I have just visited a specialist maker of air equipment that sells through dealers to builders of conveyors and packing machines. Those builders lift, push and clamp work where there is no room for a cylinder with separate guides. The maker wants a compact guided pneumatic cylinder: double acting, 80 mm bore, 30 mm stroke (up to 2 mm over is accepted), 3,000 a year. Dealers will ask for a 50 mm stroke next, and nobody wants two stocks of the dearest pieces.

**Duty**
- Air is normally at 5 bar, at most 10, with proof at 15.
- It moves 125 kg at up to 200 mm/s, also hanging, and 25 kg at 400 mm/s.
- Side load is 350 N at the tool's mounting face.
- Unloaded, the tool may turn 0.1 degrees each way about the stroke.
- Halls are dusty, at -10 to 60 °C. The aim is five million strokes without regreasing.
- The machine supplies the valve, exhaust throttles and guards.

**Room**
- 225 mm wide, 105 mm deep and 200 mm along the stroke, whether extended or retracted.
- At most 8.5 kg, because one fitter lifts it into place.

**Must fit**
- Tool: four M12 on 174 x 52 mm.
- Frame at the rear: four M12 on 180 x 54 mm.
- Frame at the back: four bolts on 100 x 52 mm, either M10 from the front or M12 from behind, or M12 T-slot bolts 140 mm apart.
- All three faces: two 6 mm dowels, 100 mm apart.
- Air: 3/8 NPT, from the front or from one end.
- Stocked magnetic switches, which slide into a 6.2 mm groove with a 5.2 mm neck.

Works cost should stay under 170 dollars, so that dealers can sell at about 450.

The maker has lathes, machining centres, saws, presses, welding, honing and small moulding machines. It buys castings, forgings, extrusions, plating, anodising, bearings and seals.

## Design

**What the load asks**

At 5 bar an 80 mm piston gives 0.5 x 5,027 = 2,513 N extending. With a 25 mm rod it gives 0.5 x 4,536 = 2,268 N retracting. The payload and about 4.6 kg of moving parts weigh 129.6 x 9.81 = 1,271 N, so the unit lifts them in either direction, even with 5% lost to seal friction.

Stopping is the harder case. 129.6 kg at 0.2 m/s carries 2.6 J, and 29.6 kg at 0.4 m/s carries 2.4 J. I design the stops for 2.7 J, with full air pressure and a hanging load still pushing.

**Guides beside the bore, in one body**

Guides in front of and behind the bore would need 80 + 2 x 30 = 140 mm before any wall, and the depth limit is 105. So they go to the left and right, 156 mm apart. The frame bolts, 100 mm apart, then pass between bore and guides. A 10.6 mm hole leaves 4.7 mm of metal on each side.

Ball bushes run with less friction, but a standard-series one for a 30 mm rod is 47 mm across and would cut into those bolt holes. They also cost more. Plain bronze bushes do the work: each rod has two, 30 mm long, with centres 51.5 mm apart.

At full stroke the tool face is 93.5 mm ahead of the front bush's centre. Half the side load then puts 175 x 145 / 51.5 = 493 N on that bush, or 0.55 MPa over 30 x 30 mm. The 30 mm rods bend by about 0.01 mm. Rods of 20 mm would bend five times as much, more than the 0.03 mm bush play.

At the plate end of each guide bore, an oiled felt ring in a small acetal holder wipes dust off the rod. The rear ends of these bores stay open, and the piston rod has only its air seal, so dust remains a matter for the test.

**One body for two strokes**

A body made for 30 mm alone would be 20 mm shorter and about 0.4 kg lighter. It would also be a second stock of the dearest piece. The length limit allows the 50 mm body, so I use that and fill the difference with a 20 mm spacer and bumper on the rod side. The 50 mm version then needs its own collar and longer guide rods, and keeps the body, plate, piston, piston rod and rear cover.

**The body as an extrusion**

Milling the switch grooves and T-slots from solid would add machining time to every body. A hollow 6063-T6 extrusion brings them along its whole length, and 3,000 a year pays for the die. The section must be constant, so the ports, mounting holes and stepped bores are machined afterwards.

The bore is honed to 80.06 mm and hard anodised for wear. Each guide bore narrows from the plate end (36 mm seat, 34.2 mm way, 34 mm seat), so the inner bush passes the front seat freely and each bush stops on its own shoulder.

**Getting air past the guides**

The front ports lie in front of the right-hand guide rod, so a drilling straight in would meet it. From each port a 7 mm drilling slants at 50 degrees to the bore and leaves at least 4 mm to the guide bore. At 400 mm/s the air in it runs at 5,027 x 0.4 / 38.5 = 52 m/s.

A second pair of ports on the right end is plugged. The lower one meets its front port directly. The upper one is joined by a lengthwise drilling, closed at the rear face by a short taper plug.

The piston seal must not cross a sharp passage edge. The bore is therefore undercut to 82 mm round the plate-end passage, and the piston goes in from that end only.

**Covers held by rings**

Screwed covers need tapped holes and screws all round. A standard 82 mm circlip needs only a groove, and it keeps both covers inside the body's length. At proof pressure a cover pushes with 1.5 x 5,281 = 7.9 kN.

Die-cast covers would need two dies at this volume. Turning both from 6061-T6 bar needs none.

**Stopping 2.7 J**

Steel stops hardly give, so the knock on the rings would be far higher. I put a urethane ring, 70 mm across and 6 mm thick, at each end of the travel. Its rate is 27 MPa x 1,753 mm² / 6 mm = 7.9 kN/mm.

With the exhaust throttled, the knock is √(2 x 7.9 x 2.7) = 6.5 kN and the squeeze 0.8 mm. Unthrottled at 10 bar with the load hanging, it is 15.4 kN and 2.0 mm, out of the 3.5 mm that the bumper stands above its retaining bead.

**Rods, piston and plate**

All three rods are bought hardened, chromed bar, so only the ends are worked. The aluminium piston sits on a 16 mm spigot under an M14 x 1.5 lock nut tightened to 30 kN. The worst pull on that joint is 15.4 - 5.0 = 10.4 kN, because the air bears on the piston itself. A ring magnet under the piston's wear band works the switches.

The tool plate is 22 mm steel. If the tool holds it only at the outer bolts, 5,027 N at its middle bends it by 0.04 mm, and the 10.4 kN of an unthrottled stop by 0.08. Aluminium would save about 1.5 kg but bend three times as far, and the mass limit does not require it.

The rods sit in pilots 0.2 mm larger than themselves, so they line up with their bushes before the bolts are tightened.

**Assembly and service**

1. Plugs, guide bushes, felts with holders, and their rings go into the body.
2. The greased piston and rod go in from the plate end. With a cap over the rod's flats to spare the seal, the collar follows with its bush, seal, spacer and bumper, then its ring.
3. The rear cover and its ring close the other end.
4. The guide rods, loosely bolted to the plate, slide in together. All three bolts are tightened with the unit retracted.

To change the rod and piston seals, remove the plate and the plate-end ring; collar and piston then come out. There are no cables in the unit. Switch leads and hoses belong to the machine.

**Check against the brief**

- **Stroke:** open. At rest, bumper give and ring play add 0.9 mm at 5 bar and 1.5 mm at 10, of 2 accepted; length tolerances and softer urethane at 60 °C must still be added. An unthrottled knock carries the plate a little over 2 mm past its nominal end for a moment, which throttles must prevent.
- **Payload and speed:** thrust met, 2,155 N against 1,271. The stops wait for thicker walls at the rings. The 400 mm/s itself is to be tested.
- **Side load:** met, at 0.55 MPa on the worst bush; greased bronze carries about 7.
- **Turning:** met. The 0.1 degrees allow 2 x 78 x 0.00175 = 0.27 mm of play; f7 rods in H8 bushes have at most 0.074.
- **Room:** met, 202 x 91.5 x 176.5 mm extended and 165 mm long retracted, in 225 x 105 x 200.
- **Mass:** met by estimate, about 7.4 kg of 8.5.
- **Tool, frame, air and switch fits:** met: M12 on 174 x 52 and 180 x 54, M10 or M12 on 100 x 52, T-slots at 140, 6 mm dowels at 100, 3/8 NPT, 6.2 mm grooves with 5.2 mm necks.
- **Proof pressure:** to be tested. The bought piston seal is rated for 12 bar in running, and the difference across it is at most 10. With the load hanging a throttled exhaust reaches 6,298 / 4,536 = 1.39 MPa, or 13.9 bar, but the piston's other side then holds 10. Proof is 1.5 x 10 = 15 bar with the piston at rest, a quarter above that rating, so the test must show that the seal holds and still runs tight afterwards.
- **Temperature:** missed. By 60 °C the aluminium body spreads the guides 156 x 40 x 0.000011 = 0.07 mm more than the steel plate, and their play is 0.03. The bushes must be bored wider.
- **Dust and five million strokes:** to be tested.
- **Cost:** not costed; quotes must show the 170 dollars. The extrusion, shared body, turned covers, circlips, plain bushes and bought bar serve it.

**Weak spots**

- The wall behind the ring grooves is 2.25 mm at the back and about 1.4 mm under the switch grooves. At a throttled knock the air held in the exhaust loads the ring too: at 10 bar with the load hanging, 6,298 / 4,536 x 4,790 = 6.7 kN on top of the bumper's 6.5. I estimate 126 x 13.2 / 15.4 = 108 MPa in the back wall then and 126 at an unthrottled knock, against a yield of 170, leaving out the notch at the groove's corner. Unthrottled knocks must stay rare. Even at 5 bar each throttled stop gives 126 x 10.5 / 15.4 = 86 MPa, near the 100 that 6063-T6 endures unnotched, so both walls must be thickened and endurance tested.
- Retracted, the guide rods stand 18.5 mm out of the rear face, so a frame there needs two clearance holes. The buyer has yet to be asked.
- The gap between plate and body closes to 18 mm and can trap fingers. The machine must guard it.

design.py (build123d, millimetres) builds the pieces and their assembly, and ends with product, the parts list, where each made piece names the folder of its shop programs. Its other words: bodies: what moves as one, the first standing still; joins: how the copies of a body hold; joints: a tree, each at 0 in the pose drawn; flexible: thin and springy; stops: copies that meet at the end of a range; order: each copy with the way it comes from, and how far; show: about six seconds of the product at work; stands: false if it is held, hung or bolted down; mounted: what a wall, door or bench holds; yearly: how many are made in a year; spec: the ratings, loads, sizes and flows of such a product; drives: what moves each axis; tools: tool points with their payload.

FILE: design.py
"""Compact guided pneumatic cylinder: 80 bore, 30 stroke, plain guide bearings, NPT ports.

 Z is the stroke, X runs through both guide rods, the open ports face -Y."""
import math

from build123d import *


# ---- Main sizes
BORE = 80
STROKE = 30  # the rings' end play and the bumpers' give add 0.9 at 5 bar and 1.5 at 10
BODY_W, BODY_L = 202, 106.5
PLATE_W, PLATE_D, PLATE_T = 198, 75, 22
GAP = 18  # plate to body, retracted; a pinch point that the machine guards
GUIDE_D, GUIDE_PITCH = 30, 156
TAIL = 18.5  # guide rods beyond the rear face, retracted
ROD_D = 25
ROD_PLAY = 0.03  # off all three rods, which are hard-chromed f7 bar
CHAMFER = 0.5  # mouths of bores and edges of the plate
EDGE = 0.2  # broken edges of turned pieces
DRILL_POINT = 140

# ---- Extruded section of the body
BLOCK_Y = 38  # end blocks, front and back
FLAT_Y = 28  # recessed flats of the front
BACK_Y = 45.5  # mounting face
FRONT_R, BACK_R = 46, 45  # curved walls round the bore
PORT_BLOCK_X = 61
LEFT_BLOCK_X, PAD_X = 85, 87
SLOPE = 30  # shoulders and sensor grooves, from Y
CORNER_R, BLEND_R = 1.5, 0.5
SENSOR_FLOOR, SENSOR_OFFSET = 43.8, 8.6  # groove for a reed switch: from the bore's axis, along and across its slope
SENSOR_W, SENSOR_H, SENSOR_NECK = 6.2, 5, 5.2
RIB_T, RIB_LIP, RIB_R = 1.6, 1.6, 0.4
SLOT_PITCH = 140  # T-slots for M12 hexagon bolts
SLOT_NECK, SLOT_NECK_H, SLOT_W, SLOT_H, SLOT_DEPTH = 13.3, 8, 20.3, 12, 22.5
SIDE_GROOVE_Y, SIDE_GROOVE_W, SIDE_GROOVE_FLOOR, SIDE_GROOVE_H = 8, 12, 7, 4  # along the port side

# ---- Bores of the body
HONED_D = BORE + 0.06  # anodising closes it by 0.025, to the middle of H9
MOUTH_D = 82  # seats of rear cover and collar
MOUTH_L = 12  # end face to the inner face of a cover
LEAD_ANGLE = 30  # cones that a seal passes, from the axis
GASKET_LEAD = 0.75  # cone behind each ring groove, which opens wider than the free gasket
STOP_D, STOP_L = 81, 13  # ridge at the plate end, whose cone stops the collar
UNDERCUT_D, UNDERCUT_L = 82, 21.5  # behind the ridge: the free piston seal clears the air passage here, and a cone leads it into the bore
RING_LIP = 3.5  # end face to retaining ring
RING_T, RING_GROOVE_D, RING_GROOVE_W = 2.5, 85.5, 2.65  # groove to DIN 472, size 82
GUIDE_MOUTH_D, GUIDE_MOUTH_EDGE = 33, 0.3
BUSH_D, FRONT_BUSH_D, BUSH_L = 34, 36, 30  # ISO 4379 bushes in stepped H7 seats, each against its own shoulder
BUSH_PRESS, BUSH_EDGE = 0.06, 0.4  # all bushes are this much larger than their H7 seats, and chamfered
BUSH_WAY_D = 34.2  # between the two seats: the inner bush passes freely, and the room holds grease
BUSH_SEAT_L = 90  # ends short of the rod's tail at full stroke
LEDGE_D, LEDGE_L = 31, 3  # stops the inner bush
WIPER_D, WIPER_L = 40, 8.5  # recess for felt and holder
CLIP_SEAT, CLIP_T, CLIP_GROOVE_D, CLIP_GROOVE_W = 4, 1.75, 42.5, 1.85  # groove to DIN 472, size 40
VENT_R, VENT_DEPTH = 4, 1.2  # lets the guide bores breathe when the rear face is mounted

# ---- Mounting faces
M12, M12_PITCH, M12_DRILL, M12_SINK = 12, 1.75, 10.2, 12.6
REAR_HOLES = (180, 54)
REAR_THREAD, REAR_DRILL = 25, 29  # depths
MOUNT_PITCH, MOUNT_ROWS = 100, (28, 80)  # through holes for M10 bolts, from the plate end
MOUNT_D, MOUNT_CBORE_D, MOUNT_CBORE_L = 10.6, 17.5, 8
MOUNT_THREAD = 24  # M12 from the back
DOWEL_D, DOWEL_SLOT, DOWEL_PITCH = 6, 7, 100  # H7 hole and slot for ISO 2338 pins
DOWEL_L, DOWEL_SINK = 10, 6.6
PLATE_HOLES = (174, 52)

# ---- Air
PIPE_TAPER = 16  # ports and plugs taper 1 in 16 on the diameter; a port's gauge plane lies in its face
NPT_D, NPT_PITCH, NPT_DRILL, NPT_SINK = 17.055, 1.411, 37 / 64 * IN, 17.6  # 3/8-18 NPT to ASME B1.20.1
NPT_HAND_TIGHT = 6.1  # depth of a fitting, which the wrench takes three turns further
NPT_MID_D = round(NPT_D - NPT_HAND_TIGHT / 2 / PIPE_TAPER, 2)  # major diameter halfway along that depth, by which tap and plug are listed
PORT_THREAD, PORT_DRILL = 13.8, 16  # full thread to 11.7, a turn past a wrench-tight fitting; the flat floor keeps off the guide bore
PORT_X, PORT_Z = 74, (19, BODY_L - 15.5)  # retract port and extend port, from the plate end
SIDE_PORT_Y, SIDE_PORT_Z = -25.5, (14.5, 64.5)  # plugged second pair
PASSAGE_D = 7
PASSAGE_X, PASSAGE_Z = 76.5, (17, 90.5)  # where the slanted drillings cross the port mouths
PASSAGE_ANGLE, PASSAGE_L = 50, 66  # from -X toward +Y, between port block and guide bore
R18_D, R18_PITCH, R18_DRILL, R18_SINK = 9.728, 0.907, 8.4, 10.5  # Rc1/8 to ISO 7, closes the drilling that links the rear ports
R18_THREAD, LINK_L = 10.8, 46  # depths
PORT_PLUG_L, PORT_PLUG_KEY = 10, 8
PASSAGE_PLUG_L, PASSAGE_PLUG_KEY, PASSAGE_PLUG_SUNK = 5, 5, 0.5  # a short plug: a turn too deep, it is still 0.6 clear of the fitting in the port below

# ---- Plate and rods
PLATE_CORNER_R = 1
SEAT_L, SEAT_PLAY = 3, 0.2  # loose pilots, so that the rods align themselves before the bolts are tightened
BOLT_L, BOLT_HEAD_D, BOLT_KEY = 25, 18, 10  # ISO 4762 M12, tightened to 80 N m
BOLT_HOLE, BOLT_CBORE_D, BOLT_CBORE_L = 13, 20, 13
ROD_THREAD, ROD_DRILL = 23, 28  # depths
NOSE_R, NOSE_L = 1.5, 2.5  # lead-in for bushes and seals
FLATS_AF, FLATS_L = 22, 13  # spanner flats of the piston rod
SPIGOT_D, SPIGOT_PLAY, SPIGOT_L = 16, 0.03, 6  # carries the piston
STUD_D, STUD_PITCH, STUD_L = 14, 1.5, 19.5  # M14 x 1.5
RELIEF_D, RELIEF_W, RELIEF_R = 11.7, 3.8, 0.8  # DIN 76 form B
NUT_AF, NUT_H, NUT_CONE = 21, 14.1, 3  # ISO 10513 all-metal lock nut, tightened to 30 kN (85 N m); at least 16 are left once it has settled, against a pull of 10.4 at a knock
WASHER_ID, WASHER_OD, WASHER_T = 15, 28, 2.5  # ISO 7089

# ---- Rear cover, collar and spacer
COVER_PLAY, COVER_CONE = 0.1, 0.4  # the cone on the rim leads it in and stops it in the body
COVER_T = MOUTH_L - RING_LIP - RING_T
BOSS_D, BOSS_H, BOSS_R = 38, 2.5, 1
NUT_POCKET_D, NUT_POCKET_L = 28, 5.5  # room for the piston nut under the boss, also with the bumper pressed in
CORD, CORD_GROOVE_H, CORD_GROOVE_W = 2, 1.6, 2.65  # all O-rings, squeezed by a fifth
AIR_LAND = 1  # beside a cover's gasket; the thick land bears on the retaining ring
RING_LAND = COVER_T - CORD_GROOVE_W - AIR_LAND
COLLAR_L, COLLAR_BOSS_D, HUB_D, HUB_R = 15.5, 42, 68, 2
ROD_HOLE = 25.4
ROD_BUSH_D, ROD_BUSH_L = 28, 12  # wrapped bush in an H7 seat
ROD_SEAL_D, ROD_SEAL_H, ROD_SEAL_GROOVE, ROD_SEAL_LIP = 33, 5, 5.5, 2
SPACER_L = 20  # with its bumper; shortens the travel of the 50 mm body
SPACER_D, SPACER_ID, SPACER_GRIP, SPACER_PRESS = 74, 40, 7, 0.1  # pressed over the collar's hub
BUMPER_D, BUMPER_T, BUMPER_FOOT = 70, 6, 1.5  # urethane of 90 Shore A, with room to bulge on its seat
NECK_D, BEAD_D, BEAD_TOP = 48, 49.6, 2.5  # a bumper snaps over this bead, and stands 3.5 above it
BARB = (BEAD_D - NECK_D) / 2
BUMPER_VENT_W, BUMPER_VENTS, BUMPER_VENT_DRAFT = 4, 4, 5  # let air in behind a seated piston

# ---- Piston
PISTON_D, PISTON_T = 79.4, 17  # between its stop faces
CROWN_D, CROWN_L = 74, 2  # clears the air passage
NUT_SEAT_D, PISTON_HUB_L = 34, 7  # room for a socket spanner
BAND_Z, BAND_W, BAND_T, BAND_GAP = 1.5, 6, 1.5, 2  # wear band, from the lower stop face
MAGNET_ID, MAGNET_W = 69, 4  # under the wear band
BAND_PLAY = 0.2  # round and beside wear band and magnet
MAGNET_GROOVE = MAGNET_W + BAND_PLAY
SEAL_Z, SEAL_ID, SEAL_GROOVE, SEAL_W = 9.5, 70, 3.6, 3.2  # two-way piston seal
SEAL_SQUEEZE = 0.7  # of the piston seal's and rod seal's free sections

# ---- Felt wipers and retaining rings
HOLDER_PLAY, HOLDER_FLOOR, HOLDER_HOLE, MOULD_DRAFT = 0.2, 1.5, 31, 1
HOLDER_L = WIPER_L - CLIP_SEAT - HOLDER_PLAY
FELT_ID, FELT_OD, FELT_T = 29.5, 37, 3  # stands proud of its holder and takes up the end play
RING_TURN = 7  # the rear ring's gap, from +Y
RING = dict(groove=RING_GROOVE_D, thick=RING_T, back=7, tip=4, eye=9.5, hole=3.5, spread=20)
CLIP = dict(groove=CLIP_GROOVE_D, thick=CLIP_T, back=3.9, tip=2.4, eye=5.8, hole=2.5, spread=20)

# ---- Heights in the product, retracted
BODY_Z = PLATE_T + GAP
REAR_Z = BODY_Z + BODY_L
ROD_Z = PLATE_T - SEAT_L
COLLAR_Z = BODY_Z + RING_LIP + RING_T
SPACER_Z = COLLAR_Z + COLLAR_L
PISTON_Z = SPACER_Z + SPACER_L + STROKE
COVER_Z = REAR_Z - MOUTH_L
GUIDE_L = REAR_Z + TAIL - ROD_Z
ROD_L = PISTON_Z - ROD_Z
GUIDES = [(-GUIDE_PITCH / 2, 0), (GUIDE_PITCH / 2, 0)]

# ---- Ratings
WORKING_BAR, HIGHEST_BAR, PROOF_BAR = 5, 10, 15
THRUST, HIGHEST_THRUST = (round(math.pi * BORE**2 / 4 * bar / 10) for bar in (WORKING_BAR, HIGHEST_BAR))  # N, extending; a tenth less retracting
PAYLOAD_KG, SIDE_LOAD = 125, 350  # half the thrust, at up to 200 mm/s; N at the plate
SLIDE_KG = 4.6
IMPACT = 2700  # N mm allowed at the stroke's end: 29 kg of payload at the full 400 mm/s
BUMPER_MODULUS = 27  # MPa in compression, between greased faces
BUMPER_AREA = math.pi * (BUMPER_D**2 - BEAD_D**2) / 4 - BUMPER_VENTS * BUMPER_VENT_W * (BUMPER_D - BEAD_D) / 2
BUMPER_RATE = BUMPER_MODULUS * BUMPER_AREA / BUMPER_T  # 7.9 kN a mm
PUSH = HIGHEST_THRUST + 9.81 * (PAYLOAD_KG + SLIDE_KG)  # air and hanging weight go on pushing while a bumper gives, if the exhaust holds no pressure
KNOCK = round(PUSH + math.sqrt(PUSH**2 + 2 * BUMPER_RATE * IMPACT), -2)  # 15.4 kN, which presses it in by 2.0; with the exhaust throttled, 6.5 kN and 0.8
SEAL_FRICTION = 0.05  # of the thrust

ON_FLOOR = (Align.CENTER, Align.CENTER, Align.MIN)


def tan(degrees):
    return math.tan(math.radians(degrees))


def lead(width):
    """The length of a lead-in that narrows by this width a side."""
    return width / tan(LEAD_ANGLE)


def half_section(*points):
    """A closed outline of (radius, z) points, to revolve about Z."""
    with BuildSketch(Plane.XZ) as section:
        with BuildLine():
            Polyline(*points, close=True)
        make_face()
    return section.sketch


def circles(part, d, z=None):
    """The round edges of one diameter about Z, at one height if given."""
    found = part.edges().filter_by(GeomType.CIRCLE).filter_by(lambda e: abs(e.radius - d / 2) < 1e-4)
    return found if z is None else found.filter_by(lambda e: abs(e.arc_center.Z - z) < 1e-4)


def drilled(d, depth):
    """The room of a drilled hole with its point, down from z = 0."""
    with BuildPart() as hole:
        revolve(half_section((0, 0), (d / 2, 0), (d / 2, -depth), (0, -depth - d / 2 / tan(DRILL_POINT / 2))), Axis.Z)
    return hole.part


def stepped(d, depth, sink, drill=None, drill_depth=None):
    """The room of a countersunk thread or reamed hole, down from z = 0, with the drilling that runs on under it."""
    with BuildPart() as hole:
        revolve(half_section((0, 0), (sink / 2, 0), (d / 2, (d - sink) / 2), (d / 2, -depth), (0, -depth)), Axis.Z)
        if drill:
            add(drilled(drill, drill_depth))
    return hole.part


def pipe_port(d, depth, sink):
    """The room of a countersunk taper thread, down from its gauge plane at z = 0."""
    mouth = (sink - d) / 2
    with BuildPart() as port:
        revolve(half_section((0, 0), (sink / 2, 0), ((d - mouth / PIPE_TAPER) / 2, -mouth), ((d - depth / PIPE_TAPER) / 2, -depth), (0, -depth)), Axis.Z)
    return port.part


def dowel_places():
    """A reamed hole at +X and a slot at -X, down from z = 0."""
    with BuildPart() as places:
        with BuildSketch():
            with Locations((-DOWEL_PITCH / 2, 0)):
                SlotOverall(DOWEL_SLOT, DOWEL_D)
        extrude(amount=-DOWEL_L)
        with Locations((DOWEL_PITCH / 2, 0)):
            add(stepped(DOWEL_D, DOWEL_L, DOWEL_SINK, DOWEL_D - 0.2, DOWEL_L + 0.5))
    return places.part


def sensor_rail():
    """Two ribs with lips on the front wall at +X: their outline, and the groove between them."""
    with BuildSketch() as rail:
        with Locations((SENSOR_OFFSET, -SENSOR_FLOOR - SENSOR_H)):
            Rectangle(SENSOR_W + 2 * RIB_T, SENSOR_H + 2, align=(Align.CENTER, Align.MIN))
    with BuildSketch() as groove:
        with Locations((SENSOR_OFFSET, -SENSOR_FLOOR)):
            Rectangle(SENSOR_W, SENSOR_H - RIB_LIP, align=(Align.CENTER, Align.MAX))
            Rectangle(SENSOR_NECK, SENSOR_H + 1, align=(Align.CENTER, Align.MAX))
    return rail.sketch.rotate(Axis.Z, SLOPE), groove.sketch.rotate(Axis.Z, SLOPE)


def four_ways(sketch):
    pair = [sketch, sketch.mirror(Plane.YZ)]
    return pair + [one.mirror(Plane.XZ) for one in pair]


def body_section():
    """The outline of the extrusion."""
    end = BODY_W / 2
    pad_foot = PAD_X + (BACK_Y - BLOCK_Y) * tan(SLOPE)
    flank = (SENSOR_OFFSET + SENSOR_W / 2 + RIB_T) / math.cos(math.radians(SLOPE))  # a pad's inner slope runs on from the outer rib
    back = [(end, BLOCK_Y), (pad_foot, BLOCK_Y), (PAD_X, BACK_Y), (flank + BACK_Y * tan(SLOPE), BACK_Y), (flank, 0)]
    side = [(end, SIDE_GROOVE_Y), (end - SIDE_GROOVE_H, SIDE_GROOVE_Y + SIDE_GROOVE_W - SIDE_GROOVE_FLOOR),
            (end - SIDE_GROOVE_H, SIDE_GROOVE_Y + SIDE_GROOVE_W), (end, SIDE_GROOVE_Y + SIDE_GROOVE_W)]
    front = [(-end, -BLOCK_Y), (-LEFT_BLOCK_X, -BLOCK_Y), (-LEFT_BLOCK_X + (BLOCK_Y - FLAT_Y) * tan(SLOPE), -FLAT_Y),
             (PORT_BLOCK_X, -FLAT_Y), (PORT_BLOCK_X, -BLOCK_Y), (end, -BLOCK_Y)]
    rail, groove = sensor_rail()
    with BuildSketch() as section:
        Polygon(*front, *side, *back, *[(-x, y) for x, y in reversed(back)], align=None)
        for radius, start in ((BACK_R, 0), (FRONT_R, 180)):
            with BuildLine():
                wall = CenterArc((0, 0), radius, start, 180)
                Line(wall @ 0, wall @ 1)
            make_face()
        add(four_ways(rail))
        add(four_ways(groove), mode=Mode.SUBTRACT)
        with Locations((-SLOT_PITCH / 2, BACK_Y), (SLOT_PITCH / 2, BACK_Y)):
            Rectangle(SLOT_NECK, SLOT_DEPTH, align=(Align.CENTER, Align.MAX), mode=Mode.SUBTRACT)
            with Locations((0, -SLOT_NECK_H)):
                Rectangle(SLOT_W, SLOT_H, align=(Align.CENTER, Align.MAX), mode=Mode.SUBTRACT)
        corners = [Vector(x, y) for x in (-end, end) for y in (-BLOCK_Y, BLOCK_Y)]
        sharp = [Vector(v) for v in section.vertices()]
        tips = [v for v in sharp if abs(abs(v.X) * math.sin(math.radians(SLOPE)) + abs(v.Y) * math.cos(math.radians(SLOPE)) - SENSOR_FLOOR - SENSOR_H) < 1e-3]
        blends = [v for v in sharp if v.length > FRONT_R + SENSOR_H and v not in corners]
        for places, radius in ((corners, CORNER_R), (blends, BLEND_R), (tips, RIB_R)):
            fillet([v for v in section.vertices() if Vector(v) in places], radius)
    return section.sketch


def passage_plane(z):
    """Where a slanted drilling crosses the mouth of its port; it runs down this plane's Z."""
    angle = math.radians(PASSAGE_ANGLE)
    return Plane((PASSAGE_X, -BLOCK_Y, z), x_dir=(0, 0, 1), z_dir=(math.cos(angle), -math.sin(angle), 0))


def seat_cone(d):
    """The depth from an end face at which the cone behind a cover's seat has narrowed to d."""
    return MOUTH_L + lead((MOUTH_D - COVER_PLAY - d) / 2 - COVER_CONE)


def cylinder_bore():
    """The room of the bore, with a ring groove and a cover's seat at each end."""
    seat, groove = MOUTH_D / 2, RING_LIP + RING_T
    mouth = [(0, 0), (seat + CHAMFER, 0), (seat, lead(CHAMFER)), (seat, groove - RING_GROOVE_W), (RING_GROOVE_D / 2, groove - RING_GROOVE_W), (RING_GROOVE_D / 2, groove),
             (seat + GASKET_LEAD, groove), (seat, groove + lead(GASKET_LEAD)), (seat, seat_cone(MOUTH_D))]
    plate_end = [*mouth, (STOP_D / 2, seat_cone(STOP_D)), (STOP_D / 2, STOP_L), (UNDERCUT_D / 2, STOP_L), (UNDERCUT_D / 2, UNDERCUT_L),
                 (HONED_D / 2, UNDERCUT_L + lead((UNDERCUT_D - HONED_D) / 2))]
    rear_end = [*mouth, (HONED_D / 2, seat_cone(HONED_D))]
    with BuildPart() as bore:
        revolve(half_section(*plate_end, *[(r, BODY_L - z) for r, z in reversed(rear_end)]), Axis.Z)
    return bore.part


def guide_bore():
    """The room of a guide bore; it narrows in steps from the plate end."""
    wiper, front, inner, ledge = WIPER_D / 2, WIPER_L + BUSH_L, BUSH_SEAT_L - BUSH_L, BUSH_SEAT_L + LEDGE_L
    with BuildPart() as bore:
        revolve(half_section(
            (0, 0), (wiper + CHAMFER, 0), (wiper, CHAMFER), (wiper, CLIP_SEAT - CLIP_GROOVE_W), (CLIP_GROOVE_D / 2, CLIP_SEAT - CLIP_GROOVE_W),
            (CLIP_GROOVE_D / 2, CLIP_SEAT), (wiper, CLIP_SEAT), (wiper, WIPER_L),
            (FRONT_BUSH_D / 2 + CHAMFER, WIPER_L), (FRONT_BUSH_D / 2, WIPER_L + CHAMFER), (FRONT_BUSH_D / 2, front),
            (BUSH_WAY_D / 2, front), (BUSH_WAY_D / 2, inner - CHAMFER), (BUSH_D / 2, inner), (BUSH_D / 2, BUSH_SEAT_L),
            (LEDGE_D / 2, BUSH_SEAT_L), (LEDGE_D / 2, ledge), (GUIDE_MOUTH_D / 2, ledge), (GUIDE_MOUTH_D / 2, BODY_L - GUIDE_MOUTH_EDGE),
            (GUIDE_MOUTH_D / 2 + GUIDE_MOUTH_EDGE, BODY_L), (0, BODY_L)), Axis.Z)
    return bore.part


def make_body():
    rear = Plane.XY.offset(BODY_L)
    back = Plane((0, BACK_Y, 0), x_dir=(1, 0, 0), z_dir=(0, 1, 0))
    with BuildPart() as port:
        add(pipe_port(NPT_D, PORT_THREAD, NPT_SINK))
        Cylinder(NPT_DRILL / 2, PORT_DRILL, align=(Align.CENTER, Align.CENTER, Align.MAX))
    with BuildPart() as body:
        extrude(body_section(), BODY_L)
        # cylinder bore and guide bores
        add(cylinder_bore(), mode=Mode.SUBTRACT)
        with Locations(*GUIDES):
            add(guide_bore(), mode=Mode.SUBTRACT)
        # rear face
        with Locations(rear):
            with GridLocations(*REAR_HOLES, 2, 2):
                add(stepped(M12, REAR_THREAD, M12_SINK, M12_DRILL, REAR_DRILL), mode=Mode.SUBTRACT)
            add(dowel_places(), mode=Mode.SUBTRACT)
        for side in (-1, 1):
            with BuildSketch(Plane.YZ.offset(side * GUIDE_PITCH / 2)):
                with Locations((0, BODY_L + VENT_R - VENT_DEPTH)):
                    Circle(VENT_R)
            extrude(amount=side * (BODY_W - GUIDE_PITCH), mode=Mode.SUBTRACT)
        # through holes, counterbored in front and tapped from the back
        mounts = [(x, z) for x in (-MOUNT_PITCH / 2, MOUNT_PITCH / 2) for z in MOUNT_ROWS]
        with Locations(Plane.XZ.offset(FLAT_Y)), Locations(*mounts):
            CounterBoreHole(MOUNT_D / 2, MOUNT_CBORE_D / 2, MOUNT_CBORE_L)
        with Locations(back):
            with Locations(*[(x, -z) for x, z in mounts]):
                add(stepped(M12, MOUNT_THREAD, M12_SINK), mode=Mode.SUBTRACT)
            with Locations((0, -sum(MOUNT_ROWS) / 2)):
                add(dowel_places(), mode=Mode.SUBTRACT)
        # ports, and the drillings that join them to each other and to the bore
        with Locations(Plane.XZ.offset(BLOCK_Y)), Locations(*[(PORT_X, z) for z in PORT_Z]):
            add(port.part, mode=Mode.SUBTRACT)
        with Locations(Plane.YZ.offset(BODY_W / 2)), Locations(*[(SIDE_PORT_Y, z) for z in SIDE_PORT_Z]):
            add(port.part, mode=Mode.SUBTRACT)
            add(drilled(PASSAGE_D, BODY_W / 2 - PORT_X), mode=Mode.SUBTRACT)
        with Locations(rear), Locations((PORT_X, SIDE_PORT_Y)):
            add(drilled(R18_DRILL, LINK_L), mode=Mode.SUBTRACT)
            add(pipe_port(R18_D, R18_THREAD, R18_SINK), mode=Mode.SUBTRACT)
        with Locations(*[passage_plane(z) for z in PASSAGE_Z]):
            add(drilled(PASSAGE_D, PASSAGE_L), mode=Mode.SUBTRACT)
    return body.part


def make_tool_plate():
    working_face = Plane((0, 0, 0), x_dir=(1, 0, 0), z_dir=(0, 0, -1))
    with BuildPart() as plate:
        with BuildSketch():
            RectangleRounded(PLATE_W, PLATE_D, PLATE_CORNER_R)
        extrude(amount=PLATE_T)
        chamfer(plate.edges().group_by(Axis.Z)[0] + plate.edges().group_by(Axis.Z)[-1], CHAMFER)
        with Locations(Plane.XY.offset(PLATE_T)):
            for places, d in ((GUIDES, GUIDE_D), ([(0, 0)], ROD_D)):
                with Locations(*places):
                    add(stepped(d + SEAT_PLAY, SEAT_L, d + SEAT_PLAY + 2 * CHAMFER), mode=Mode.SUBTRACT)
        with Locations(Plane.XY.offset(PLATE_T), working_face), GridLocations(*PLATE_HOLES, 2, 2):
            add(stepped(M12, PLATE_T, M12_SINK), mode=Mode.SUBTRACT)
        with Locations(working_face):
            with Locations(*GUIDES, (0, 0)):
                CounterBoreHole(BOLT_HOLE / 2, BOLT_CBORE_D / 2, BOLT_CBORE_L)
            add(dowel_places(), mode=Mode.SUBTRACT)
    return plate.part


def bolt_thread():
    """The M12 hole in the plate end of a rod."""
    return stepped(M12, ROD_THREAD, M12_SINK, M12_DRILL, ROD_DRILL).rotate(Axis.X, 180)


def make_guide_rod():
    r = (GUIDE_D - ROD_PLAY) / 2
    with BuildPart() as rod:
        revolve(half_section((0, 0), (r - CHAMFER, 0), (r, CHAMFER), (r, GUIDE_L - NOSE_L), (r - NOSE_R, GUIDE_L), (0, GUIDE_L)), Axis.Z)
        add(bolt_thread(), mode=Mode.SUBTRACT)
    return rod.part


def make_piston_rod():
    r, spigot, stud = (ROD_D - ROD_PLAY) / 2, (SPIGOT_D - SPIGOT_PLAY) / 2, STUD_D / 2
    neck, top = ROD_L + SPIGOT_L, ROD_L + SPIGOT_L + STUD_L
    with BuildPart() as rod:
        revolve(half_section(
            (0, 0), (r - NOSE_R, 0), (r, NOSE_L), (r, ROD_L - EDGE), (r - EDGE, ROD_L), (spigot, ROD_L), (spigot, neck - lead(CHAMFER)), (spigot - CHAMFER, neck),
            (RELIEF_D / 2, neck), (RELIEF_D / 2, neck + RELIEF_W - lead(stud - RELIEF_D / 2)), (stud, neck + RELIEF_W), (stud, top - 1), (stud - 1, top), (0, top)), Axis.Z)
        fillet(circles(rod, RELIEF_D, neck), RELIEF_R)
        fillet(circles(rod, 2 * spigot, ROD_L), CHAMFER)
        add(bolt_thread(), mode=Mode.SUBTRACT)
        with Locations((-ROD_D / 2 - FLATS_AF / 2, 0), (ROD_D / 2 + FLATS_AF / 2, 0)):
            Box(ROD_D, ROD_D, FLATS_L, align=ON_FLOOR, mode=Mode.SUBTRACT)
    return rod.part


def ring_room(inner, outer, z, width):
    """The section of a groove or ring between two diameters, from z upward."""
    return half_section((inner / 2, z), (outer / 2, z), (outer / 2, z + width), (inner / 2, z + width))


def make_piston():
    """z = 0 is the face that bears on the rod's shoulder and meets the lower bumper."""
    crown = PISTON_T - CROWN_L
    with BuildPart() as piston:
        revolve(half_section(
            (SPIGOT_D / 2, 0), (PISTON_D / 2, 0), (PISTON_D / 2, crown), (CROWN_D / 2, crown), (CROWN_D / 2, PISTON_T),
            (NUT_SEAT_D / 2, PISTON_T), (NUT_SEAT_D / 2, PISTON_HUB_L), (SPIGOT_D / 2, PISTON_HUB_L)), Axis.Z)
        chamfer(circles(piston, PISTON_D) + circles(piston, CROWN_D, PISTON_T) + circles(piston, NUT_SEAT_D, PISTON_T) + circles(piston, SPIGOT_D, 0), CHAMFER)
        revolve(ring_room(BORE - 2 * BAND_T, BORE, BAND_Z, BAND_W), Axis.Z, mode=Mode.SUBTRACT)
        revolve(ring_room(MAGNET_ID, BORE, BAND_Z + (BAND_W - MAGNET_GROOVE) / 2, MAGNET_GROOVE), Axis.Z, mode=Mode.SUBTRACT)
        revolve(ring_room(SEAL_ID, BORE, SEAL_Z, SEAL_GROOVE), Axis.Z, mode=Mode.SUBTRACT)
        revolve(ring_room(SPIGOT_D - 1, SPIGOT_D + 2 * CORD_GROOVE_H, (SPIGOT_L - CORD_GROOVE_W) / 2, CORD_GROOVE_W), Axis.Z, mode=Mode.SUBTRACT)
    return piston.part


def cover_rim():
    """The rim of rear cover and collar, from the face that bears on the retaining ring, at z = 0, to the air side."""
    r, floor, roof = (MOUTH_D - COVER_PLAY) / 2, MOUTH_D / 2 - CORD_GROOVE_H, RING_LAND + CORD_GROOVE_W
    return [(r - EDGE, 0), (r, EDGE), (r, RING_LAND), (floor, RING_LAND), (floor, roof), (r, roof), (r, COVER_T - lead(COVER_CONE)), (r - COVER_CONE, COVER_T)]


def bumper_bead(z, way):
    """The spigot that keeps a bumper, standing on the face at z."""
    return [(NECK_D / 2, z), (NECK_D / 2, z + way * BUMPER_FOOT), (BEAD_D / 2, z + way * BUMPER_FOOT), (BEAD_D / 2, z + way * (BEAD_TOP - BARB)), (NECK_D / 2, z + way * BEAD_TOP)]


def make_rear_cover():
    """z = 0 is the inner face."""
    top, rim = COVER_T + BOSS_H, [(r, COVER_T - z) for r, z in reversed(cover_rim())]
    with BuildPart() as cover:
        revolve(half_section(
            (0, NUT_POCKET_L), (NUT_POCKET_D / 2, NUT_POCKET_L), (NUT_POCKET_D / 2, -BEAD_TOP), *reversed(bumper_bead(0, -1)),
            *rim, (BOSS_D / 2, COVER_T), (BOSS_D / 2, top), (0, top)), Axis.Z)
        fillet(circles(cover, BOSS_D, COVER_T) + circles(cover, BOSS_D, top) + circles(cover, NUT_POCKET_D, NUT_POCKET_L), BOSS_R)
        chamfer(circles(cover, NUT_POCKET_D, -BEAD_TOP), CHAMFER)
    return cover.part


def make_collar():
    """z = 0 is the face that bears on the retaining ring; the boss ends flush with the body."""
    foot = -RING_LIP - RING_T
    with BuildPart() as collar:
        revolve(half_section(
            (ROD_HOLE / 2, foot), (COLLAR_BOSS_D / 2, foot), (COLLAR_BOSS_D / 2, 0), *cover_rim(), (HUB_D / 2, COVER_T), (HUB_D / 2, COLLAR_L),
            (ROD_BUSH_D / 2, COLLAR_L), (ROD_BUSH_D / 2, COLLAR_L - ROD_BUSH_L), (ROD_HOLE / 2, COLLAR_L - ROD_BUSH_L)), Axis.Z)
        fillet(circles(collar, COLLAR_BOSS_D, 0), BOSS_R)
        fillet(circles(collar, HUB_D, COVER_T), HUB_R)
        chamfer(circles(collar, COLLAR_BOSS_D, foot) + circles(collar, ROD_HOLE, foot) + circles(collar, HUB_D, COLLAR_L) + circles(collar, ROD_BUSH_D, COLLAR_L), CHAMFER)
        revolve(ring_room(ROD_D, ROD_SEAL_D, foot + ROD_SEAL_LIP, ROD_SEAL_GROOVE), Axis.Z, mode=Mode.SUBTRACT)
    return collar.part


def make_stroke_spacer():
    """z = 0 is the shoulder that bears on the collar's hub."""
    seat, grip = SPACER_L - BUMPER_T, HUB_D - SPACER_PRESS
    with BuildPart() as spacer:
        revolve(half_section(
            (SPACER_ID / 2, 0), (grip / 2, 0), (grip / 2, -SPACER_GRIP), (SPACER_D / 2, -SPACER_GRIP), (SPACER_D / 2, seat), *bumper_bead(seat, 1), (SPACER_ID / 2, seat + BEAD_TOP)), Axis.Z)
        chamfer(circles(spacer, grip, -SPACER_GRIP) + circles(spacer, SPACER_D, -SPACER_GRIP), CHAMFER)
    return spacer.part


def make_bumper():
    """z = 0 is its seat."""
    clear = BEAD_D / 2 + EDGE
    with BuildPart() as bumper:
        revolve(half_section(
            (NECK_D / 2, 0), (BUMPER_D / 2, 0), (BUMPER_D / 2 - BUMPER_T * tan(MOULD_DRAFT), BUMPER_T), (clear + EDGE, BUMPER_T), (clear, BUMPER_FOOT), (NECK_D / 2, BUMPER_FOOT)), Axis.Z)
        with BuildSketch(Plane.XY.offset(BEAD_TOP)):
            with PolarLocations(clear, BUMPER_VENTS, 180 / BUMPER_VENTS):
                Rectangle(BUMPER_D - NECK_D + 2, BUMPER_VENT_W)
        extrude(amount=BUMPER_T - BEAD_TOP, taper=-BUMPER_VENT_DRAFT, mode=Mode.SUBTRACT)
    return bumper.part


def make_felt_holder():
    r = (WIPER_D - HOLDER_PLAY) / 2
    with BuildPart() as holder:
        revolve(half_section(
            (HOLDER_HOLE / 2, 0), (r - HOLDER_L * tan(MOULD_DRAFT), 0), (r, HOLDER_L), (FELT_OD / 2 + (HOLDER_L - HOLDER_FLOOR) * tan(MOULD_DRAFT), HOLDER_L), (FELT_OD / 2, HOLDER_FLOOR),
            (HOLDER_HOLE / 2 + HOLDER_FLOOR * tan(MOULD_DRAFT), HOLDER_FLOOR)), Axis.Z)
        fillet(circles(holder, FELT_OD, HOLDER_FLOOR), HOLDER_FLOOR / 2)
    return holder.part


def plain_ring(inner, outer, height):
    with BuildPart() as ring:
        revolve(ring_room(inner, outer, 0, height), Axis.Z)
    return ring.part


def make_felt():
    return plain_ring(FELT_ID, FELT_OD, FELT_T)


# ---- Bought parts
def bore_ring(groove, thick, back, tip, eye, hole, spread):
    """A retaining ring as it sits in its groove, with its gap toward +Y. It thins from its back to its two eyes."""
    r = groove / 2
    with BuildPart() as ring:
        with BuildSketch() as flat:
            Circle(r)
            with Locations((0, (back - tip) / 2)):
                Circle(r - (back + tip) / 2, mode=Mode.SUBTRACT)
            Polygon((0, 0), (2 * r * tan(spread), 2 * r), (-2 * r * tan(spread), 2 * r), align=None, mode=Mode.SUBTRACT)
            eyes = PolarLocations(r - 0.47 * eye, 2, 90 - spread, 2 * spread, endpoint=True).locations
            with Locations(*eyes):
                Circle(eye / 2)
            Circle(r, mode=Mode.INTERSECT)
            fillet([v for v in flat.vertices() if Vector(v).length < r - tip / 2 and v.Y > r / 2], eye)
            with Locations(*eyes):
                Circle(hole / 2, mode=Mode.SUBTRACT)
        extrude(amount=thick)
    return ring.part


def make_retaining_ring():
    return bore_ring(**RING)


def make_felt_ring():
    return bore_ring(**CLIP)


def plain_bush(bore, seat, length):
    with BuildPart() as bush:
        add(plain_ring(bore, seat + BUSH_PRESS, length))
        chamfer(bush.edges().filter_by(GeomType.CIRCLE), BUSH_EDGE)
    return bush.part


def make_guide_bush():
    return plain_bush(GUIDE_D, BUSH_D, BUSH_L)


def make_front_guide_bush():
    return plain_bush(GUIDE_D, FRONT_BUSH_D, BUSH_L)


def make_rod_bush():
    with BuildPart() as bush:
        add(plain_bush(ROD_D, ROD_BUSH_D, ROD_BUSH_L))
        with Locations((0, -ROD_BUSH_D / 2)):
            Box(0.3, ROD_BUSH_D / 2, ROD_BUSH_L, align=ON_FLOOR, mode=Mode.SUBTRACT)  # the butt joint
    return bush.part


def o_ring(bore):
    with BuildPart() as ring:
        Torus((bore + CORD) / 2, CORD / 2)
    return ring.part


def make_cover_gasket():
    return o_ring(MOUTH_D - 2 * CORD)


def make_piston_gasket():
    return o_ring(SPIGOT_D)


def make_piston_seal():
    """A waisted ring that seals both ways, with its free section."""
    inner, outer, w = SEAL_ID / 2, BORE / 2 + SEAL_SQUEEZE, SEAL_W / 2
    flank = [(inner, 0.6 * w), (inner + 0.6, w), (inner + 1.6, w), (inner + 2.6, 0.55 * w), (outer - 2.1, w), (outer - 1.1, w), (outer, 0.4 * w)]
    with BuildPart() as seal:
        revolve(half_section(*flank, *[(r, -z) for r, z in reversed(flank)]), Axis.Z)
    return seal.part


def make_rod_seal():
    """A U-cup with its free section; the lips open toward +Z, the pressure."""
    inner, outer, h, lip = ROD_D / 2, ROD_SEAL_D / 2, ROD_SEAL_H, SEAL_SQUEEZE / 2
    middle = (inner + outer) / 2
    with BuildPart() as seal:
        revolve(half_section(
            (inner + 0.1, 0), (outer - 0.1, 0), (outer - 0.1, 0.4 * h), (outer + lip, 0.85 * h), (outer - 0.3, h), (middle + 0.9, h), (middle + 0.3, 0.5 * h),
            (middle - 0.3, 0.5 * h), (middle - 0.9, h), (inner + 0.3, h), (inner - lip, 0.85 * h), (inner + 0.1, 0.4 * h)), Axis.Z)
    return seal.part


def split_ring(inner, outer, height):
    """A ring that opens to pass over the piston's rim; its gap lies away from the air passages."""
    with BuildPart() as ring:
        add(plain_ring(inner, outer, height))
        with Locations((-outer / 2, 0)):
            Box(outer, BAND_GAP, height, align=ON_FLOOR, mode=Mode.SUBTRACT)
    return ring.part


def make_magnet():
    return split_ring(MAGNET_ID, BORE - 2 * BAND_T - BAND_PLAY, MAGNET_W)


def make_wear_band():
    return split_ring(BORE - 2 * BAND_T, BORE - BAND_PLAY, BAND_W - BAND_PLAY)


def taper_plug(d, pitch, length, key):
    """Its outer end, with the port's gauge diameter d, lies on z = 0; the taper wedges as it comes flush."""
    with BuildPart() as plug:
        Cone((d - length / PIPE_TAPER) / 2, d / 2, length, align=(Align.CENTER, Align.CENTER, Align.MAX))
        chamfer(plug.edges().filter_by(GeomType.CIRCLE), 0.6 * pitch)
        with BuildSketch():
            RegularPolygon(key / 2, 6, major_radius=False)
        extrude(amount=-0.6 * length, mode=Mode.SUBTRACT)
    return plug.part


def make_port_plug():
    return taper_plug(NPT_D, NPT_PITCH, PORT_PLUG_L, PORT_PLUG_KEY)


def make_passage_plug():
    return taper_plug(R18_D, R18_PITCH, PASSAGE_PLUG_L, PASSAGE_PLUG_KEY)


def make_plate_bolt():
    with BuildPart() as bolt:
        Cylinder(BOLT_HEAD_D / 2, M12, align=ON_FLOOR)
        Cylinder(M12 / 2, BOLT_L, align=(Align.CENTER, Align.CENTER, Align.MAX))
        chamfer(circles(bolt, BOLT_HEAD_D, M12), 1.2)
        chamfer(circles(bolt, M12, -BOLT_L), 0.6)
        with BuildSketch(Plane.XY.offset(M12)):
            RegularPolygon(BOLT_KEY / 2, 6, major_radius=False)
        extrude(amount=-0.55 * M12, mode=Mode.SUBTRACT)
    return bolt.part


def make_piston_nut():
    """Its coned top is pressed oval, and so locks on the stud."""
    flat, corner, cone = NUT_AF / 2, NUT_AF * 0.6, NUT_H - NUT_CONE
    bevel = (corner - flat) * tan(30)
    with BuildPart() as nut:
        with BuildSketch():
            RegularPolygon(flat, 6, major_radius=False)
        extrude(amount=NUT_H)
        revolve(half_section((STUD_D / 2, 0), (flat - 0.1, 0), (corner, bevel), (corner, cone - bevel), (flat - 0.1, cone), (flat - NUT_CONE / 2, NUT_H), (STUD_D / 2, NUT_H)),
                Axis.Z, mode=Mode.INTERSECT)
    return nut.part


def make_piston_washer():
    return plain_ring(WASHER_ID, WASHER_OD, WASHER_T)

if __name__ == "__main__":
    guide_rod, bolt, bumper = make_guide_rod(), make_plate_bolt(), make_bumper()
    guide_bush, front_guide_bush = make_guide_bush(), make_front_guide_bush()
    ring, gasket, port_plug = make_retaining_ring(), make_cover_gasket(), make_port_plug()
    felt, felt_holder, felt_ring = make_felt(), make_felt_holder(), make_felt_ring()
    assembly = Compound(children=[
        Location((0, 0, BODY_Z)) * make_body(),  # Body-1
        *[Location((x, y, BODY_Z + BUSH_SEAT_L - BUSH_L)) * guide_bush for x, y in GUIDES],  # Guide bush
        *[Location((x, y, BODY_Z + WIPER_L)) * front_guide_bush for x, y in GUIDES],  # Front guide bush
        *[Location((x, y, BODY_Z + CLIP_SEAT)) * felt_holder for x, y in GUIDES],  # Felt holder
        *[Location((x, y, BODY_Z + CLIP_SEAT + HOLDER_FLOOR)) * felt for x, y in GUIDES],  # Felt
        *[Location((x, y, BODY_Z + CLIP_SEAT - CLIP_T)) * felt_ring for x, y in GUIDES],  # Felt ring
        *[Location((BODY_W / 2, SIDE_PORT_Y, BODY_Z + z), (0, 90, 0)) * port_plug for z in SIDE_PORT_Z],  # Port plug
        Location((PORT_X, SIDE_PORT_Y, REAR_Z - PASSAGE_PLUG_SUNK)) * make_passage_plug(),  # Passage plug-1
        Location((0, 0, COLLAR_Z)) * make_collar(),  # Collar-1
        Location((0, 0, SPACER_Z - ROD_BUSH_L)) * make_rod_bush(),  # Rod bush-1
        Location((0, 0, BODY_Z + ROD_SEAL_LIP)) * make_rod_seal(),  # Rod seal-1
        Location((0, 0, SPACER_Z)) * make_stroke_spacer(),  # Stroke spacer-1
        Location((0, 0, SPACER_Z + SPACER_L - BUMPER_T)) * bumper,  # Bumper-1
        Location((0, 0, COLLAR_Z + RING_LAND + CORD_GROOVE_W / 2)) * gasket,  # Cover gasket-1
        Location((0, 0, COLLAR_Z - RING_T)) * ring,  # Retaining ring-1
        Location((0, 0, COVER_Z)) * make_rear_cover(),  # Rear cover-1
        Location((0, 0, COVER_Z), (180, 0, 0)) * bumper,  # Bumper-2
        Location((0, 0, COVER_Z + AIR_LAND + CORD_GROOVE_W / 2)) * gasket,  # Cover gasket-2
        Location((0, 0, COVER_Z + COVER_T), (0, 0, RING_TURN)) * ring,  # Retaining ring-2
        Location((0, 0, 0)) * make_tool_plate(),  # Tool plate-1
        *[Location((x, y, ROD_Z)) * guide_rod for x, y in GUIDES],  # Guide rod
        Location((0, 0, ROD_Z)) * make_piston_rod(),  # Piston rod-1
        *[Location((x, y, BOLT_CBORE_L), (180, 0, 0)) * bolt for x, y in (*GUIDES, (0, 0))],  # Plate bolt
        Location((0, 0, PISTON_Z)) * make_piston(),  # Piston-1
        Location((0, 0, PISTON_Z + SPIGOT_L / 2)) * make_piston_gasket(),  # Piston gasket-1
        Location((0, 0, PISTON_Z + SEAL_Z + SEAL_GROOVE / 2)) * make_piston_seal(),  # Piston seal-1
        Location((0, 0, PISTON_Z + BAND_Z + (BAND_W - MAGNET_W) / 2)) * make_magnet(),  # Magnet-1
        Location((0, 0, PISTON_Z + BAND_Z + BAND_PLAY / 2)) * make_wear_band(),  # Wear band-1
        Location((0, 0, PISTON_Z + PISTON_HUB_L)) * make_piston_washer(),  # Piston washer-1
        Location((0, 0, PISTON_Z + PISTON_HUB_L + WASHER_T)) * make_piston_nut(),  # Piston nut-1
    ])

UP, DOWN = [0, 0, 1], [0, 0, -1]
product = {
    "name": "Compact guided pneumatic cylinder, 80 bore x 30 stroke",
    "yearly": 3000,
    "pieces": {
        # The bore is honed and then hard anodised too, with only seats and threads masked
        "Body": {"folder": "body", "material": "aluminium 6063-T6", "finish": "anodised aluminium"},
        "Tool plate": {"folder": "tool_plate", "material": "mild steel S235", "finish": "#d8bf9a nickel"},
        # The rods' bar comes induction hardened, ground, hard chromed and polished; their cut ends are greased
        "Guide rod": {"folder": "guide_rod", "material": "hardened shaft steel", "finish": "chrome"},
        "Piston rod": {"folder": "piston_rod", "material": "hardened shaft steel", "finish": "chrome"},
        "Piston": {"folder": "piston", "material": "aluminium 6061-T6", "finish": "aluminium"},
        "Rear cover": {"folder": "rear_cover", "material": "aluminium 6061-T6", "finish": "#c4bcab paint"},
        "Collar": {"folder": "collar", "material": "aluminium 6061-T6", "finish": "#c4bcab paint"},
        "Stroke spacer": {"folder": "stroke_spacer", "material": "aluminium 6061-T6", "finish": "aluminium"},
        "Bumper": {"folder": "bumper", "material": "TPU", "finish": "#d9a441 plastic"},
        "Felt holder": {"folder": "felt_holder", "material": "acetal (POM)", "finish": "black plastic"},
        "Felt": {"folder": "felt", "material": "felt", "finish": "white felt"},
        "Retaining ring": {"bought": "bore circlip DIN 472 82 x 2.5, groove 85.5 x 2.65", "material": "spring steel", "finish": "blackened spring steel", "grams": 27, "flexible": True},
        "Felt ring": {"bought": "bore circlip DIN 472 40 x 1.75, groove 42.5 x 1.85", "material": "spring steel", "finish": "blackened spring steel", "grams": 5, "flexible": True},
        "Guide bush": {"bought": "plain bronze bush ISO 4379 C 30 x 34 x 30", "material": "phosphor bronze", "finish": "bronze", "grams": 54},
        "Front guide bush": {"bought": "plain bronze bush ISO 4379 C 30 x 36 x 30", "material": "phosphor bronze", "finish": "bronze", "grams": 83},
        "Rod bush": {"bought": "wrapped composite bush 25 x 28 x 12", "material": "mild steel strip with sintered bronze and PTFE lining", "finish": "bronze", "grams": 11},
        "Piston seal": {"bought": "two-way pneumatic piston seal 80 x 70 x 3.2, NBR, 12 bar", "material": "rubber NBR", "finish": "black rubber", "grams": 4.5},
        "Rod seal": {"bought": "pneumatic rod seal 25 x 33 x 5, NBR u-cup, 16 bar", "material": "rubber NBR", "finish": "black rubber", "grams": 2},
        "Cover gasket": {"bought": "ORING 78x2", "material": "rubber NBR"},
        "Piston gasket": {"bought": "ORING 16x2", "material": "rubber NBR"},
        # The magnet is ferrite powder, with rubber only as its binder
        "Magnet": {"bought": "split rubber-bonded ferrite ring magnet 76.8 x 69 x 4, magnetised along", "material": "rubber NBR", "finish": "#4a3a32 plastic", "grams": 13},
        "Wear band": {"bought": "split piston guide ring 80 x 77 x 5.8, acetal", "material": "acetal (POM)", "finish": "white plastic", "grams": 3, "flexible": True},
        "Port plug": {"bought": "taper screw plug 3/8-18 NPT, steel, hexagon socket 8", "material": "mild steel S235", "finish": "nickel", "grams": 14,
                      "threads": [{"male": True, "d": NPT_MID_D, "pitch": NPT_PITCH, "taper": f"1:{PIPE_TAPER}", "from": [0, 0, 0], "to": [0, 0, -PORT_PLUG_L]}]},
        "Passage plug": {"bought": "short taper screw plug R1/8, yellow zinc-plated steel, hexagon socket 5", "material": "mild steel S235", "finish": "brass", "grams": 2.2,
                         "threads": [{"male": True, "d": R18_D, "pitch": R18_PITCH, "taper": f"1:{PIPE_TAPER}", "from": [0, 0, 0], "to": [0, 0, -PASSAGE_PLUG_L]}]},
        "Plate bolt": {"bought": "ISO4762 M12x25", "material": "bolt steel 23MnB4", "finish": "nickel"},
        "Piston nut": {"bought": "all-metal lock nut ISO 10513 M14 x 1.5, class 8", "material": "bolt steel 23MnB4", "finish": "zinc steel", "grams": 26,
                       "threads": [{"male": False, "d": STUD_D, "pitch": STUD_PITCH, "from": [0, 0, 0], "to": [0, 0, NUT_H]}]},
        "Piston washer": {"bought": "ISO7089 M14"},
    },
    "bodies": {
        "body": ["Body-1"],
        "slide": ["Tool plate-1", "Guide rod-1", "Guide rod-2", "Piston rod-1", "Plate bolt-1", "Plate bolt-2", "Plate bolt-3", "Piston-1", "Piston gasket-1",
                  "Piston seal-1", "Magnet-1", "Wear band-1", "Piston washer-1", "Piston nut-1"],
    },
    "joins": [
        *[[f"{bush}-{n}", "Body-1", "press"] for bush in ("Guide bush", "Front guide bush") for n in (1, 2)],
        ["Rod bush-1", "Collar-1", "press"],
        ["Stroke spacer-1", "Collar-1", "press"],
        *[[f"{ring}-{n}", "Body-1", "snap"] for ring in ("Retaining ring", "Felt ring") for n in (1, 2)],
        ["Bumper-1", "Stroke spacer-1", "snap"],
        ["Bumper-2", "Rear cover-1", "snap"],
        # Thread locker on the plate bolts, and thread sealant on the plugs
        *[[f"Plate bolt-{n}", rod, "glue"] for n, rod in enumerate(("Guide rod-1", "Guide rod-2", "Piston rod-1"), 1)],
        *[[plug, "Body-1", "glue"] for plug in ("Port plug-1", "Port plug-2", "Passage plug-1")],
    ],
    "joints": [{"name": "stroke", "type": "slide", "on": "body", "moves": "slide", "at": [0, 0, BODY_Z], "axis": DOWN, "range": [0, STROKE]}],
    "stops": [
        {"joint": "stroke", "at": 0, "between": ["Piston-1", "Bumper-2"]},
        {"joint": "stroke", "at": STROKE, "between": ["Piston-1", "Bumper-1"]},
    ],
    # Air is the only supply: the rear port extends the plate, the port at the plate end retracts it. Valve, throttles and reed switches belong to the machine.
    # There is no brake. Rated is at 5 bar and peak at 10, extending; retracting gives 2268 and 4536 N
    "drives": [{"joint": "stroke", "by": ["Body-1", "Piston-1"], "rated": THRUST, "peak": HIGHEST_THRUST, "speed": 400}],
    "tools": [{"on": "Tool plate-1", "at": [0, 0, 0], "payload_kg": PAYLOAD_KG}],
    "order": [
        {"put": ["Body-1"]},
        {"put": ["Passage plug-1"], "from": UP, "travel": 15},
        {"put": ["Port plug-1", "Port plug-2"], "from": [1, 0, 0], "travel": 15},
        {"put": ["Guide bush-1", "Guide bush-2"], "from": DOWN, "travel": 95},
        {"put": ["Front guide bush-1", "Front guide bush-2"], "from": DOWN, "travel": 45},
        *[step for n in (1, 2) for step in (
            {"group": f"wiper {n}", "steps": [{"put": [f"Felt holder-{n}"]}, {"put": [f"Felt-{n}"], "from": UP, "travel": 10}]},
            {"put": [f"@wiper {n}"], "from": DOWN, "travel": 15})],
        {"put": ["Felt ring-1", "Felt ring-2"], "from": DOWN, "travel": 10},
        {"group": "piston", "steps": [
            {"put": ["Piston-1"]},
            {"put": ["Piston gasket-1"], "from": UP, "travel": 15},
            {"put": ["Magnet-1"], "from": DOWN, "travel": 12},
            {"put": ["Wear band-1"], "from": DOWN, "travel": 12},
            {"put": ["Piston seal-1"], "from": UP, "travel": 12},
            {"put": ["Piston rod-1"], "from": DOWN, "travel": 30},
            {"put": ["Piston washer-1"], "from": UP, "travel": 25},
            {"put": ["Piston nut-1"], "from": UP, "travel": 20}]},
        # The greased piston goes in from the plate end only, where the bore is undercut round the air passage
        {"put": ["@piston"], "from": DOWN, "travel": 105},
        {"group": "collar", "steps": [
            {"put": ["Collar-1"]},
            {"put": ["Rod bush-1"], "from": UP, "travel": 20},
            {"put": ["Rod seal-1"], "from": DOWN, "travel": 12},
            {"put": ["Cover gasket-1"], "from": UP, "travel": 22},
            {"put": ["Stroke spacer-1"], "from": UP, "travel": 15},
            {"put": ["Bumper-1"], "from": UP, "travel": 10}]},
        {"put": ["@collar"], "from": DOWN, "travel": 75},
        {"put": ["Retaining ring-1"], "from": DOWN, "travel": 35},
        {"group": "cover", "steps": [
            {"put": ["Rear cover-1"]},
            {"put": ["Bumper-2"], "from": DOWN, "travel": 10},
            {"put": ["Cover gasket-2"], "from": UP, "travel": 10}]},
        {"put": ["@cover"], "from": UP, "travel": 22},
        {"put": ["Retaining ring-2"], "from": UP, "travel": 12},
        # Each guide rod is held on its seat while its bolt is run in loosely
        {"group": "guides", "steps": [
            {"put": ["Tool plate-1"]},
            *[step for n in (1, 2) for step in ({"put": [f"Guide rod-{n}"], "from": UP, "travel": 10}, {"put": [f"Plate bolt-{n}"], "from": DOWN, "travel": 45})]]},
        {"put": ["@guides"], "from": DOWN, "travel": 130},
        # All three bolts are tightened with the unit retracted. A guide rod needs no flats: friction on its end face holds 1.6 times the thread's torque
        {"put": ["Plate bolt-3"], "from": DOWN, "travel": 45},
    ],
    "show": [
        {"move": {"stroke": STROKE}, "seconds": 1.2},
        {"move": {"stroke": STROKE}, "seconds": 0.6},
        {"move": {"stroke": 0}, "seconds": 1.2},
        {"move": {"stroke": 0}, "seconds": 0.6},
        {"move": {"stroke": STROKE}, "seconds": 0.5},
        {"move": {"stroke": STROKE}, "seconds": 0.8},
        {"move": {"stroke": 0}, "seconds": 0.5},
        {"move": {"stroke": 0}, "seconds": 0.6},
    ],
    "stands": False,
    "mounted": ["Body-1"],
    "spec": {
        "size": [BODY_W, FRONT_R + BACK_Y, REAR_Z + TAIL],
        "grams": 7350,
        "mates": [["Body-1", "3/8 NPT"], ["Body-1", "M12"], ["Tool plate-1", "M12"]],
        "work": [{"drive": "stroke", "by": "fluid", "out": "stroke", "travel": STROKE, "newtons": round(THRUST * (1 - SEAL_FRICTION)), "rated": THRUST}],
        "loads": [
            {"in": "Body-1", "bar": PROOF_BAR},
            {"on": "Tool plate-1", "newtons": SIDE_LOAD, "way": [0, 1, 0], "at": [0, 0, 0]},
            {"on": "Tool plate-1", "newtons": HIGHEST_THRUST, "way": UP, "at": [0, 0, 0]},
            {"joint": "stroke", "newtons": KNOCK},
        ],
        "flows": [
            {"of": "air", "bar": HIGHEST_BAR, "in": [PORT_X, 2 - BLOCK_Y, BODY_Z + PORT_Z[1]], "out": [0, -NECK_D / 2, COVER_Z - STROKE / 4], "open": {"stroke": STROKE / 2}, "bore": 6},
            {"of": "air", "bar": HIGHEST_BAR, "in": [PORT_X, 2 - BLOCK_Y, BODY_Z + PORT_Z[0]], "out": [0, -NECK_D / 2, PISTON_Z - 3 * STROKE / 4], "open": {"stroke": STROKE / 2}, "bore": 6},
        ],
    },
}
